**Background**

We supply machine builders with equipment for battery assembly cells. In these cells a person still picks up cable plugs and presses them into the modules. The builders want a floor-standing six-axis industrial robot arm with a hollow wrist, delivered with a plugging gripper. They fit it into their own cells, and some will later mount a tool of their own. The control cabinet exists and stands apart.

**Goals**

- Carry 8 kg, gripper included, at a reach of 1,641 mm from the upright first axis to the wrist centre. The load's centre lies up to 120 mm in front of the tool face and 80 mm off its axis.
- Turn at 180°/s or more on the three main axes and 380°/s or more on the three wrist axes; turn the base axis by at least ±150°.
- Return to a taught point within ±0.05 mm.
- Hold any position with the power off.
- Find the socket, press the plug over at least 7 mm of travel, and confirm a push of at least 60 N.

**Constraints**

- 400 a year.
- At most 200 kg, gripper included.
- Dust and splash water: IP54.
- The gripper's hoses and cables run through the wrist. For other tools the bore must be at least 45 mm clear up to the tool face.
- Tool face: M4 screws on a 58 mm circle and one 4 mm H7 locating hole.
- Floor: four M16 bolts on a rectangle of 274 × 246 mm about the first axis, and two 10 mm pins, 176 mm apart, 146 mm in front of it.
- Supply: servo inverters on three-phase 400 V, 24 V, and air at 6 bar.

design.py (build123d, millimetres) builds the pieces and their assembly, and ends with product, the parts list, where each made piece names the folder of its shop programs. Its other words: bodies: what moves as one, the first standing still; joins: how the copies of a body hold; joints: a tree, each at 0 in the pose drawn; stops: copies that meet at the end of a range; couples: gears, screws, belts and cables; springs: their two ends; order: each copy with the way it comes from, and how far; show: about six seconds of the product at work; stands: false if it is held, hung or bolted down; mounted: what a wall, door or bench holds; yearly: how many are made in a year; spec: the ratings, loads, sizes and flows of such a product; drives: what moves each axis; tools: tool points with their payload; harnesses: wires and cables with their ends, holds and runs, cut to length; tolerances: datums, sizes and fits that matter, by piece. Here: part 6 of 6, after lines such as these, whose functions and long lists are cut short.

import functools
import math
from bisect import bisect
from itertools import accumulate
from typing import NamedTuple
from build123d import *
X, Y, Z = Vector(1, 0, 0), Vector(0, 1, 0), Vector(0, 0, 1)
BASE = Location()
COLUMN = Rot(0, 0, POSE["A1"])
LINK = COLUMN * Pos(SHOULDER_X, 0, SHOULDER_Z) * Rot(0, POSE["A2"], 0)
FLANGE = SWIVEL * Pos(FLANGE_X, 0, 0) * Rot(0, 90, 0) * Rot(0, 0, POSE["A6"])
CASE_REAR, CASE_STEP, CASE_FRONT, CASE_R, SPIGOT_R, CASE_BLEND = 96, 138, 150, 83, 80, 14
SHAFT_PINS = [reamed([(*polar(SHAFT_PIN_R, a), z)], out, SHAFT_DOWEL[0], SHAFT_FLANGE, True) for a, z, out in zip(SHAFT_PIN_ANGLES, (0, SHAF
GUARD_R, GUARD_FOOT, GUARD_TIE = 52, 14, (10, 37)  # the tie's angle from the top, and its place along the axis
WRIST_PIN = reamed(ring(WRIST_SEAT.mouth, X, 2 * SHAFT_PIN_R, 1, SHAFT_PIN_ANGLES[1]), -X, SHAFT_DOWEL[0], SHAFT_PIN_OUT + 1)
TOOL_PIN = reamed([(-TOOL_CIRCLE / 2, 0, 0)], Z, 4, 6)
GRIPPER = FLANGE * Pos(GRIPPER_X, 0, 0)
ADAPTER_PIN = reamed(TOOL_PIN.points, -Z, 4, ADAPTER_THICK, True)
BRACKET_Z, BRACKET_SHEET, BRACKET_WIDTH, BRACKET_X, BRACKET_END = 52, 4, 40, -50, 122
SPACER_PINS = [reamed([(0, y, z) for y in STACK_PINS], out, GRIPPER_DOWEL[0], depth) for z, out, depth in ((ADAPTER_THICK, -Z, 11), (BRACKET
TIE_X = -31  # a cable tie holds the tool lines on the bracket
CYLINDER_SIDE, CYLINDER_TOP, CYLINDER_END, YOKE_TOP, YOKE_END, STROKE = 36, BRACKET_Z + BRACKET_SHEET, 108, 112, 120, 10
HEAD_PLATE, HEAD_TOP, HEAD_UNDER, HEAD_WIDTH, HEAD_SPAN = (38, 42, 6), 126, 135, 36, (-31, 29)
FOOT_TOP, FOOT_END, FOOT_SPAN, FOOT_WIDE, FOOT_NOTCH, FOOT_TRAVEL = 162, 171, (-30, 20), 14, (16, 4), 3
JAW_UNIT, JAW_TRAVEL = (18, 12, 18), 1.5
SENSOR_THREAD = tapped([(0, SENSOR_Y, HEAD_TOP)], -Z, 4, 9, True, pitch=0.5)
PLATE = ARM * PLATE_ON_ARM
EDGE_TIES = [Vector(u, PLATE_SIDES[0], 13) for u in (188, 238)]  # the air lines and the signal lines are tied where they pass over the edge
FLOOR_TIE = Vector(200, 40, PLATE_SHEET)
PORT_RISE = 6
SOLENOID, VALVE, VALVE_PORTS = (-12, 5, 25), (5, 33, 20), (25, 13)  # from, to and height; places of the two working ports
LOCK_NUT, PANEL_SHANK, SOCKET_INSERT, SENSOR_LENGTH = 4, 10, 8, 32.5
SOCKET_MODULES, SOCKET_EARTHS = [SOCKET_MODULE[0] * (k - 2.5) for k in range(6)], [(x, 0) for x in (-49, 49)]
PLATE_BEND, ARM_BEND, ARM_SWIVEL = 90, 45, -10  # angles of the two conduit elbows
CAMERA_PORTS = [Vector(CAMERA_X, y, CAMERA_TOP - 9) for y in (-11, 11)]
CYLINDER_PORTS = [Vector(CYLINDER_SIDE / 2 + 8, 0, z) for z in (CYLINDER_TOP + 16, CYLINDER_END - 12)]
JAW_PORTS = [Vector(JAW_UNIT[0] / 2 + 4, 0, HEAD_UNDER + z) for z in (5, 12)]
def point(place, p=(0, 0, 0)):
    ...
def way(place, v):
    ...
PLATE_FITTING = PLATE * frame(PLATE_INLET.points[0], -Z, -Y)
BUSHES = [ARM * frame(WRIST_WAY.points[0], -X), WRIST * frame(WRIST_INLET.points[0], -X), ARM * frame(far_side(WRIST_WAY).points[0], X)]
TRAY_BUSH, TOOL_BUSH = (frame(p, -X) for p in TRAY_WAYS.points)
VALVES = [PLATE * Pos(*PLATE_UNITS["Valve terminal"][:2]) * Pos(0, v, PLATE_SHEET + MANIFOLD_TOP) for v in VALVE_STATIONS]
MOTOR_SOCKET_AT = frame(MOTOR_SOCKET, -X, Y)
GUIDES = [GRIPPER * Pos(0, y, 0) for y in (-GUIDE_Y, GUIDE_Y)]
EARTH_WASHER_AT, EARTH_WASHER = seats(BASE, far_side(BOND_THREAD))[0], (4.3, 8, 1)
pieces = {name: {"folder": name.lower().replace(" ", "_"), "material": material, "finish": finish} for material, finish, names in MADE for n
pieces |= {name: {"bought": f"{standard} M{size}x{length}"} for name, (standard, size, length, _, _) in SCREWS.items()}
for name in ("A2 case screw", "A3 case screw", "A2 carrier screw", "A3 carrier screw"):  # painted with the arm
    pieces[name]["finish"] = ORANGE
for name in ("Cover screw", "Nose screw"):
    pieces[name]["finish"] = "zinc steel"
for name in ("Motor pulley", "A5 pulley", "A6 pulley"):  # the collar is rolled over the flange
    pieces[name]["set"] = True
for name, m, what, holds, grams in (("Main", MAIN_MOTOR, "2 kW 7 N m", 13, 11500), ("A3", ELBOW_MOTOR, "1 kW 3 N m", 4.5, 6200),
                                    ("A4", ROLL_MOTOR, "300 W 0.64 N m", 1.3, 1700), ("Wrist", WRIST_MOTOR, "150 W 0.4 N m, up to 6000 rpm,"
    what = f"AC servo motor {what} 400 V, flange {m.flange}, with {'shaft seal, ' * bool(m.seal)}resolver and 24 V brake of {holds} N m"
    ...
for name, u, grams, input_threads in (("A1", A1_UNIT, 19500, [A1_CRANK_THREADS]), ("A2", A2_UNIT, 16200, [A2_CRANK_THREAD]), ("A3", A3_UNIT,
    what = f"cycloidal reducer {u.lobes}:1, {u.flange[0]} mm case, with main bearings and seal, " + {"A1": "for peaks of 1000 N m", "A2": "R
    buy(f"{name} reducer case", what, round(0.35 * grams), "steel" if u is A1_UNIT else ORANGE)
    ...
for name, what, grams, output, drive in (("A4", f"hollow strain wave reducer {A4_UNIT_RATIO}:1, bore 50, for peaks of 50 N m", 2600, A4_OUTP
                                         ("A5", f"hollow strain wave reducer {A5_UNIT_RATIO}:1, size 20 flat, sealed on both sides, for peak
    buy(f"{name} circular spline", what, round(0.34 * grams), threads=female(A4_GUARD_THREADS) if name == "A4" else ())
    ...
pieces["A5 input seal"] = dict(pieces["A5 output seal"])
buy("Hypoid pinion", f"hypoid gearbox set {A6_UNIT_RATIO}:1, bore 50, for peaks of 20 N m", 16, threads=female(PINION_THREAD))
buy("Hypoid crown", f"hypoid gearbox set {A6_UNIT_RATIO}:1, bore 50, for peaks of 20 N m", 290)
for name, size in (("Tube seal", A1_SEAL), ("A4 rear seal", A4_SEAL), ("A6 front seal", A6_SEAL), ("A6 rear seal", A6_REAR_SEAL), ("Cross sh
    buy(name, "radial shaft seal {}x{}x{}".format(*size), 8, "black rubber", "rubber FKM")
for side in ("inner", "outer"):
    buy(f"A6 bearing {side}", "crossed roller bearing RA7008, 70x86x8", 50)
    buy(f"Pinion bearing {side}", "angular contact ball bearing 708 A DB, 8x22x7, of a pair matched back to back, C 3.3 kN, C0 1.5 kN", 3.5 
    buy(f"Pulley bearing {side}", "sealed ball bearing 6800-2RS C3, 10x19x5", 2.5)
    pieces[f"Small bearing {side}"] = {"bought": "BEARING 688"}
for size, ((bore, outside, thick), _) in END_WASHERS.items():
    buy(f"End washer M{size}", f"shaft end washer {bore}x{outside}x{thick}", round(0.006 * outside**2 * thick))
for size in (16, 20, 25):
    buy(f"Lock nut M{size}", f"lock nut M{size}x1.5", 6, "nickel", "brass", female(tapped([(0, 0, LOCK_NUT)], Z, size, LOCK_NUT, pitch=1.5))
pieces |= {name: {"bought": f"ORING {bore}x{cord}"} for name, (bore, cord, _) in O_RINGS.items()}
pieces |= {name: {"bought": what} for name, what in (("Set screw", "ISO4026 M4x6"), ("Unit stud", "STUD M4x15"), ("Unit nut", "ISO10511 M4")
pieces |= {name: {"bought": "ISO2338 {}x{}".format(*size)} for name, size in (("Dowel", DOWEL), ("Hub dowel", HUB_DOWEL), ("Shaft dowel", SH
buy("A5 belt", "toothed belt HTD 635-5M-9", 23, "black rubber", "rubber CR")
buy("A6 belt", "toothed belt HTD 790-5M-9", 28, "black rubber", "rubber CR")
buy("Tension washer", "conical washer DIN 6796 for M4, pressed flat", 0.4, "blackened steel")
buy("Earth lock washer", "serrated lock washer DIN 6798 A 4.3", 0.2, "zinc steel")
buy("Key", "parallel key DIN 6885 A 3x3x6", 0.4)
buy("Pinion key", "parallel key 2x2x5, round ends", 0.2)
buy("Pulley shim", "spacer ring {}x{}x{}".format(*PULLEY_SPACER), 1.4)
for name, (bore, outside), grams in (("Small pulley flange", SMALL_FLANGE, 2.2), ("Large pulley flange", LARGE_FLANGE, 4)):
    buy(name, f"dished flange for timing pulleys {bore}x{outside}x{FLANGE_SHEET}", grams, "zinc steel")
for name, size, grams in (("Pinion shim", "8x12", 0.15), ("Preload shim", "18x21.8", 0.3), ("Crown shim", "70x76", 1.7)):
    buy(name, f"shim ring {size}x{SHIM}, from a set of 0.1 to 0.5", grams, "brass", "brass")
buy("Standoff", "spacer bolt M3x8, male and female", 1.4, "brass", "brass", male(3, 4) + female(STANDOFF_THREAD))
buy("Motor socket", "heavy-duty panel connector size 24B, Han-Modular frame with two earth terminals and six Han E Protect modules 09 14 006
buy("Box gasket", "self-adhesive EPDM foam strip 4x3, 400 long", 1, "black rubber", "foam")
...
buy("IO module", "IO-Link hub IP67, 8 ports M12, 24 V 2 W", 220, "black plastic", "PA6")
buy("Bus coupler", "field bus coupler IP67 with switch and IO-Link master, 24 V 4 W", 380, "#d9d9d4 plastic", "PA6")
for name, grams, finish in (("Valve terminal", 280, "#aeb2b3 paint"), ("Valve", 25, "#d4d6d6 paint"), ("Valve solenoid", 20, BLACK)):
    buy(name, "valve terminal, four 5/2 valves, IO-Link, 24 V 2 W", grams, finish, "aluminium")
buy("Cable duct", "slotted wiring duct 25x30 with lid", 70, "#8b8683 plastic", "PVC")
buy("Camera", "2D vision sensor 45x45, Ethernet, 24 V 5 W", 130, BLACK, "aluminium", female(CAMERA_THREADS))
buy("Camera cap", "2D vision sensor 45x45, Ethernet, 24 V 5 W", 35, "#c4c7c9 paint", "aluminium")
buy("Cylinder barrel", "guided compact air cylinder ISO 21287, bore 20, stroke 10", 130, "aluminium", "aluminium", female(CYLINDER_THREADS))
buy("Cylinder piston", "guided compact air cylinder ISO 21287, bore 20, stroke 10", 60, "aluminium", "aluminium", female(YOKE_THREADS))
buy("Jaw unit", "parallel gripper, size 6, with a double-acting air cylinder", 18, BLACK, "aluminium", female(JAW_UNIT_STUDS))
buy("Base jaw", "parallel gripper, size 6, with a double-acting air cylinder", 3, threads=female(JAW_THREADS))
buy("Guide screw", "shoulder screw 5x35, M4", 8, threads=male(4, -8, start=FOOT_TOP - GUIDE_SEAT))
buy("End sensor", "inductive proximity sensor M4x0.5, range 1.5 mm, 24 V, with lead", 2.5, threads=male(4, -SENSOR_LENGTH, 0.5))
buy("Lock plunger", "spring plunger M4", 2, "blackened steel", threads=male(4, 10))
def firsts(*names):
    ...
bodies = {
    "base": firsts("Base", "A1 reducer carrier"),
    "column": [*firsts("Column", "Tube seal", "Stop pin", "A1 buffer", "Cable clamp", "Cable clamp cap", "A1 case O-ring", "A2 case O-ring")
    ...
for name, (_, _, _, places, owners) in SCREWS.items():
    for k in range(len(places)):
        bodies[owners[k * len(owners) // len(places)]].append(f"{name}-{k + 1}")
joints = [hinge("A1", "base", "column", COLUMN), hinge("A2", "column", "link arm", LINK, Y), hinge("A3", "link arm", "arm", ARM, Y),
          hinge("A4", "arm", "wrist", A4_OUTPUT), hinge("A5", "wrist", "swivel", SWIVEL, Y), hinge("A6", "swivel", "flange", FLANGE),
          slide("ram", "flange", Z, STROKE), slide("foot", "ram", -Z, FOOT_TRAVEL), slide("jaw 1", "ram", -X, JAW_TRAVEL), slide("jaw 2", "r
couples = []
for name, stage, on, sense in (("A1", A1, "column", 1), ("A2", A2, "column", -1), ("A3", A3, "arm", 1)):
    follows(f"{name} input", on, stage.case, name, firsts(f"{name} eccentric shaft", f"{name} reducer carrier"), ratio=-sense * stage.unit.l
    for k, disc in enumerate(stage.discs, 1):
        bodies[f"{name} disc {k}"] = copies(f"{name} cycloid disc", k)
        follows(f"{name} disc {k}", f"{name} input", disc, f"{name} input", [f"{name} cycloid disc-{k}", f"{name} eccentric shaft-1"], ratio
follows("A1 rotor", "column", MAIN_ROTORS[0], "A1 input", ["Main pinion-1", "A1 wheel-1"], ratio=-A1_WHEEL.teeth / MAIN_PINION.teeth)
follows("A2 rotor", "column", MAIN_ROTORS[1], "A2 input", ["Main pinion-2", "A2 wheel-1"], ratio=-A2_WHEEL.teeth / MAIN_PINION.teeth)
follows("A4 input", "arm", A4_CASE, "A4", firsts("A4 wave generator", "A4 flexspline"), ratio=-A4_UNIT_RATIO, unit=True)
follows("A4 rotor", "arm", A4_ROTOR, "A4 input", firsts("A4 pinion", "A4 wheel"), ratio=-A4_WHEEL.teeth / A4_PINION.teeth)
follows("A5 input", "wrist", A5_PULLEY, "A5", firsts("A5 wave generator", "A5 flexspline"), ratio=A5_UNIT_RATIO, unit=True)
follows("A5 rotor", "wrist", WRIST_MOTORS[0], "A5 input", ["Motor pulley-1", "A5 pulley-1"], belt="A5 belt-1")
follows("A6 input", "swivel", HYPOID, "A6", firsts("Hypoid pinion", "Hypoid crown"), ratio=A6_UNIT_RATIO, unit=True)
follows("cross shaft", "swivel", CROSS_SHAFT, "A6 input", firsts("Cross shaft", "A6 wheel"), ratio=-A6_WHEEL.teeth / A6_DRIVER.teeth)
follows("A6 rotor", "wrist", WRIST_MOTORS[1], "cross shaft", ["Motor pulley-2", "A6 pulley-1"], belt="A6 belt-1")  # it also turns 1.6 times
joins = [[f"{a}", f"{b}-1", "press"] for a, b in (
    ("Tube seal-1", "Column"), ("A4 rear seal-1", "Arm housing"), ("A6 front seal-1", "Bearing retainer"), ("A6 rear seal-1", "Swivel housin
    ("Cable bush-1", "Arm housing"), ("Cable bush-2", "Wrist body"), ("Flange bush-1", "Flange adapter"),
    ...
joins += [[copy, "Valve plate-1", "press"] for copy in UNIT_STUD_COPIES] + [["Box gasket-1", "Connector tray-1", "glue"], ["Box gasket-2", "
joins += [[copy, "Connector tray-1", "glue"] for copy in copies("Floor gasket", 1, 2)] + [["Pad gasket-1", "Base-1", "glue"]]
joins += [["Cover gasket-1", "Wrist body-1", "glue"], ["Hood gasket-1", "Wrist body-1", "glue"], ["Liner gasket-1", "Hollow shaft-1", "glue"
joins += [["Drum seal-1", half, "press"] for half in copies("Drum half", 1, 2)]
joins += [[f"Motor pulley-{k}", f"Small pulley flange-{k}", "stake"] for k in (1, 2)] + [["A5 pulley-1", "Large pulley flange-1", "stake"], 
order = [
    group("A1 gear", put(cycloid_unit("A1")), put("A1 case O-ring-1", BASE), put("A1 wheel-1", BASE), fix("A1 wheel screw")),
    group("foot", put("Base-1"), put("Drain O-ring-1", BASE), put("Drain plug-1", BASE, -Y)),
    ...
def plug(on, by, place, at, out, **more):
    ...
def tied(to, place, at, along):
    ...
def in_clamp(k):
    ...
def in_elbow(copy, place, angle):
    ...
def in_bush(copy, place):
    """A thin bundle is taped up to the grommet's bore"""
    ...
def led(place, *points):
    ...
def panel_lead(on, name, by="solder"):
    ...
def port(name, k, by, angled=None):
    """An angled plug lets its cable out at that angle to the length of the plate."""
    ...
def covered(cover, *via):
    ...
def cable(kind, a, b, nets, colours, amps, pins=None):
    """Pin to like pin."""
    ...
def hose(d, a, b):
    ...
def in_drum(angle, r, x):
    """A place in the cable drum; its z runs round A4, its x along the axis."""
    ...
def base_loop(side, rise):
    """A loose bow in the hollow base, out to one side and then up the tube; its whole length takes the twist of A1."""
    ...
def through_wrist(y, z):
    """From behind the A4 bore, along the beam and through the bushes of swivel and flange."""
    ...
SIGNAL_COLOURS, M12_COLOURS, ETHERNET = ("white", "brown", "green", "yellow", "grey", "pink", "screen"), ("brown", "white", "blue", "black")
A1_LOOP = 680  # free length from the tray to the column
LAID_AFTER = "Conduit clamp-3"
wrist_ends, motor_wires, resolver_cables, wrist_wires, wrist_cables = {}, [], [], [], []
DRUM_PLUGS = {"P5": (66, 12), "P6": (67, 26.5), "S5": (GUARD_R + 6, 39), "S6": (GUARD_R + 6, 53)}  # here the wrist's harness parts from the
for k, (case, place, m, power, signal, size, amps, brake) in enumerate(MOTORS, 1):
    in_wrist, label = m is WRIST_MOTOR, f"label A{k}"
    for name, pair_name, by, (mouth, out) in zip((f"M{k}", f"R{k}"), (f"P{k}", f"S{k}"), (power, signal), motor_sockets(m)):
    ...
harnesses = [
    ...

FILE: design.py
    {
        "name": "Wrist motors", "after": LAID_AFTER, "ends": wrist_ends, "wires": wrist_wires, "cables": wrist_cables,
        "holds": {"guard": tied("Coil guard-1", in_drum(90 + GUARD_TIE[0], GUARD_R + 6, CASE_FRONT + GUARD_TIE[1]), (0, 0, 0), Z.rotate(Axis.Y, 10)), "wrist": in_bush("Cable bush-2", BUSHES[1])},
        "runs": [
            *([name, length, "guard"] for name, length in zip(DRUM_PLUGS, (80, 75, 66, 70))),
            covered("sleeve", "guard", 610, *(point(in_drum(145 + 45 * k, max(64 - 2 * k, 50), 200 + 3.5 * k)) for k in range(13)), "wrist"),
            ["wrist", 160, "M5"], ["wrist", 175, "R5"], ["wrist", 80, "M6"], ["wrist", 100, "R6"],
        ],
    },
    {
        "name": "Earth", "after": LAID_AFTER, "runs": [["PE", 110, "box"]], "wires": [["PE", "PE", "box", "2.5 mm2 green-yellow", 0]],
        "ends": {"PE": plug("Motor socket-1", "ferrule", MOTOR_SOCKET_AT, (*SOCKET_EARTHS[0], -SOCKET_INSERT), -Z), "box": plug("Earth screw-1", "ring M4", BASE, point(EARTH_WASHER_AT, Z * EARTH_WASHER[2]), Y, row=X)},
    },
    {
        "name": "Data", "after": LAID_AFTER, "ends": {"X31": panel_lead("Data socket-1", "Data socket"), "J7": {"board": "Resolver board-1", "ref": "J7"}},
        "runs": [covered("twisted", "X31", 115, "J7")],
        "wires": [[net, f"X31.{k}", f"J7.{k}", f"AWG24 {colour}", 0.3] for k, (net, colour) in enumerate(zip(("+24V", "GND", "DATA_A", "DATA_B"), ("red", "blue", "white", "green")), 1)],
    },
    {
        "name": "Probe", "after": LAID_AFTER, "ends": {"X32": panel_lead("Probe socket-1", "Probe socket"), "J8": {"board": "Resolver board-1", "ref": "J8"}},
        "runs": [["X32", 50, "J8"]],
        "wires": [[net, f"X32.{k}", f"J8.{k}", f"AWG24 {colour}", 0.05] for k, (net, colour) in enumerate(zip(("PROBE_5V", "PROBE", "GND"), ("red", "white", "blue")), 1)],
    },
    {
        "name": "Tool supply", "after": LAID_AFTER,
        "ends": {"air": panel_lead("Air inlet-1", "Air inlet", "fitting"), "supply": panel_lead("Panel socket-1", "Supply socket"), "bus": panel_lead("Bus socket-1", "Bus socket"),
                 "valves": port("Valve terminal", 0, "fitting"), "power": port("Bus coupler", 0, "M12 4", 15) | {"fitted_in_place": True, "keyed": "A-coded"},
                 "line": port("Bus coupler", 1, "M12 4", 30) | {"fitted_in_place": True, "keyed": "D-coded"}},
        "holds": {"tray": in_bush("Tool line bush-1", TOOL_BUSH), "column": in_clamp(2), "link": in_clamp(4), "plate": in_elbow("Conduit elbow-1", PLATE_FITTING, PLATE_BEND)},
        "runs": [
            *([name, 100, "tray"] for name in ("air", "supply", "bus")),
            covered("sleeve", "tray", A1_LOOP, *base_loop(60, (10, 10)), *led(COLUMN, (12, 2, 290), (36, -56, 318)), "column"),
            covered("conduit 20", "column", 740, *led(COLUMN, (100, -190, 315), (220, -240, 400)), *led(LINK, (80, -220, 150)), "link"),
            covered("conduit 20", "link", 820, *led(LINK, (70, -220, 520), (85, -250, 690), (60, -220, 860)), *led(PLATE, (140, -100, -32), (140, -20, -25)), "plate"),
            *(["plate", length, *led(PLATE_FITTING, (7, 0, 18), (0, 0, -25)), *led(PLATE, (115, 68, 80)), name] for name, length in (("valves", 240), ("power", 230), ("line", 230))),
        ],
        "cables": [hose(6, "air", "valves"), cable("4x0.25 robot cable", "supply", "power", ("US+", "UA-", "US-", "UA+"), M12_COLOURS, 1),
                   cable("4x0.14 screened robot cable, green", "bus", "line", ("TD+", "RD+", "TD-", "RD-"), ETHERNET, 0.02)],
    },
    *({
        "name": f"{unit} link", "after": "Unit nut-1", "ends": {"master": port("Bus coupler", k, "M12 4"), "device": port(unit, socket, "M12 4")}, "runs": [["master", 120, "device"]],
        "cables": [cable("4x0.25 cable, grey", "master", "device", ("L+", "DI", "L-", "C/Q"), M12_COLOURS, 0.3)],
    } for unit, k, socket in (("IO module", 4, 1), ("Valve terminal", 5, 1))),
    # Air lines and signal lines arch over the plate's edge, each in a braid that guards them in the A4 bore and in which each line twists freely
    {
        "name": "Tool air", "after": "Head screw-1",
        "ends": {**{f"valve {2 * k + n + 1}": plug(f"Valve-{k + 1}", "fitting", VALVES[k], (u, 0, VALVE[2] + PORT_RISE), Z) for k in (0, 1) for n, u in enumerate(VALVE_PORTS)},
                 **{f"ram {k}": plug("Cylinder barrel-1", "fitting", GRIPPER, p, X) for k, p in enumerate(CYLINDER_PORTS, 1)},
                 **{f"jaws {k}": plug("Jaw unit-1", "fitting", GRIPPER, p, X) for k, p in enumerate(JAW_PORTS, 1)}},
        "holds": {"edge": tied("Valve plate-1", PLATE, EDGE_TIES[0] - Y * 5, Z), "spacer": tied("Spacer-1", GRIPPER, (26, 7, 40), Z)},
        "runs": [
            *([f"valve {k}", 195 + 5 * k, *led(PLATE, (135, -5, 92), (175, -55, 70)), "edge"] for k in range(1, 5)),
            covered("grey braid", "edge", 900, *through_wrist(7, -7), "spacer"),
            *(["spacer", length, *led(GRIPPER, (34, 18, z - 14), (46, 8, z)), name] for name, z, length in (("ram 1", 82, 95), ("ram 2", 98, 100), ("jaws 1", 128, 132), ("jaws 2", 140, 145))),
        ],
        "cables": [hose(3, f"valve {k}", name) for k, name in enumerate(("ram 1", "ram 2", "jaws 1", "jaws 2"), 1)],
    },
    {
        "name": "Tool signals", "after": "Head screw-1",
        "ends": {**{name: end | {"fitted_in_place": True, "keyed": "label"} for name, end in (
                     ("switch", port("Bus coupler", 2, "M12 4", 45)), ("feed", port("IO module", 2, "M12 4", 45)), ("input", port("IO module", 5, "M12 4", 60)),
                     ("picture", plug("Camera cap-1", "M12 4", GRIPPER, CAMERA_PORTS[0], -Z, exit=way(GRIPPER, -Y))),  # angled plugs clear the wrist over all of A5
                     ("camera", plug("Camera cap-1", "M12 4", GRIPPER, CAMERA_PORTS[1], -Z, exit=way(GRIPPER, Y))))},
                 "sensor": plug("End sensor-1", "lead", GRIPPER, SENSOR_THREAD.points[0], -Z)},
        "holds": {"plate": tied("Valve plate-1", PLATE, FLOOR_TIE + Z * 5, Y), "edge": tied("Valve plate-1", PLATE, EDGE_TIES[1] - Y * 6, Z),
                  "bracket": tied("Camera bracket-1", GRIPPER, (TIE_X, 0, BRACKET_Z - 5), Y)},
        "runs": [
            *([name, length, *led(PLATE, (80, 104, 50), (165, 88, 28)), "plate"] for name, length in (("switch", 260), ("feed", 320), ("input", 345))),
            covered("braid", "plate", 160, *led(PLATE, (222, -35, 48)), "edge", 1060, *through_wrist(-7, 7), *led(GRIPPER, (34, -12, 50), (20, -45, 65), (-20, -42, 48)), "bracket"),
            ["bracket", 255, *led(GRIPPER, (-33, 32, 64), (-33, 10, 88), (-33, -30, 84), (-45, -62, 66), (-68, -64, 42)), "picture"],
            ["bracket", 128, *led(GRIPPER, (-33, 42, 42), (-52, 60, 40)), "camera"],
            ["bracket", 170, *led(GRIPPER, (-31, 36, 62), (-31, 15, 82), (-20, -26, 90)), "sensor"],
        ],
        "cables": [cable("4x0.08 screened robot cable, green", "switch", "picture", ("TD+", "RD+", "TD-", "RD-"), ETHERNET, 0.02),
                   cable("4x0.14 robot cable", "feed", "camera", ("L+", "TRIGGER", "L-", "READY"), M12_COLOURS, 0.25),
                   cable("3x0.14 robot cable", "input", "sensor", ("L+", "L-", "SEATED"), ("brown", "blue", "black"), 0.02, (1, 3, 4))],
    },
]

# At the joint: rated and peak torque in N m, speed in degrees a second. Rated is motor torque x ratio x efficiency:
# A1 7 x 114.7 x 0.8, A2 7 x 129 x 0.8, A3 3 x 101 x 0.8, A4 0.64 x 72.2 x 0.7, A5 0.4 x 80 x 0.72, A6 0.4 x 50.5 x 0.6.
DRIVES = {"A1": ("Main", 1, 640, 1000, 220), "A2": ("Main", 2, 720, 1300, 210), "A3": ("A3", 1, 240, 450, 270), "A4": ("A4", 1, 32, 50, 430), "A5": ("Wrist", 1, 23, 40, 430), "A6": ("Wrist", 2, 12, 20, 630)}

# The holes of round dowels are held to a close position, or reamed through both pieces at assembly.
CLOSE_HOLES = {"Hollow shaft": SHAFT_PINS[1:], "Wrist body": [WRIST_PIN], "Tool flange": [TOOL_PIN], "Flange adapter": [ADAPTER_PIN], "Spacer": SPACER_PINS[1:]}
tolerances = {name: {"features": [{"at": p - h.out * (h.depth / 2), "d": h.d, "position": 0.02} for h in patterns for p in h.points]} for name, patterns in CLOSE_HOLES.items()}
tolerances["together"] = [["Swivel housing", "Hub plate"], ["Flange adapter", "Spacer"], ["Gripper head", "Head plate"]]

product = {
    "name": "Six-axis hollow-wrist robot arm with plugging gripper",
    "yearly": 400,
    "pieces": pieces,
    "bodies": bodies,
    "joins": joins,
    "joints": joints,
    "couples": couples,
    "stops": [{"joint": "ram", "at": at, "between": firsts("Cylinder piston", "Cylinder barrel")} for at in (0, STROKE)]
    + [{"joint": f"jaw {k}", "at": at, "between": [f"Base jaw-{k}", "Jaw unit-1"]} for k in (1, 2) for at in (0, JAW_TRAVEL)]
    + [{"joint": "foot", "at": 0, "between": firsts("Guide screw", "Gripper head")}, {"joint": "foot", "at": FOOT_TRAVEL, "between": firsts("Guide screw", "Cylinder piston")}],
    "springs": [{"copy": f"Press spring-{k}", "from": ["ram", point(at, (0, 0, HEAD_UNDER))], "to": ["foot", point(at, (0, 0, FOOT_TOP))]} for k, at in enumerate(GUIDES, 1)],
    "drives": [{"joint": joint, "by": [f"{name} motor stator-{k}", f"{name} motor rotor-{k}"], "rated": rated, "peak": peak, "speed": speed, "brake": True} | ({"with": "A5"} if joint == "A6" else {})
               for joint, (name, k, rated, peak, speed) in DRIVES.items()]
    + [{"joint": "ram", "by": firsts("Cylinder barrel", "Cylinder piston"), "rated": 140, "peak": 185, "speed": 100}]
    + [{"joint": f"jaw {k}", "by": ["Jaw unit-1", f"Base jaw-{k}"], "rated": 8, "peak": 10, "speed": 50} for k in (1, 2)],  # one piston works both jaws
    "tools": [{"on": "Tool flange-1", "at": point(FLANGE), "payload_kg": 8}],
    "harnesses": harnesses,
    "tolerances": tolerances,
    "order": order,
    "show": [
        {"move": {"A2": 14, "A3": -4, "A5": -10}, "seconds": 0.8},
        {"move": {"jaw 1": JAW_TRAVEL, "jaw 2": JAW_TRAVEL}, "seconds": 0.2},
        {"move": {"A1": -40, "A2": -8, "A3": -26, "A4": 50, "A5": 10, "A6": -60}, "seconds": 1.3},
        {"move": {"A1": -80, "A2": 26, "A3": -22, "A4": 0, "A5": -4, "A6": -150}, "seconds": 1.3},
        {"move": {"ram": STROKE, "foot": FOOT_TRAVEL}, "seconds": 0.5},
        {"move": {"ram": 0, "foot": 0, "jaw 1": 0, "jaw 2": 0}, "seconds": 0.4},
        {"move": {"A1": 0, "A2": 0, "A3": 0, "A5": 0, "A6": 0}, "seconds": 1.5},
    ],
    "stands": False,
    "mounted": ["Base-1"],  # on four M16 bolts and two pins, which belong to the cell
    "spec": {"grams": 176000, "volts": 400, "ip": 54, "mates": [["Tool flange-1", "PCD 58"]]},
}
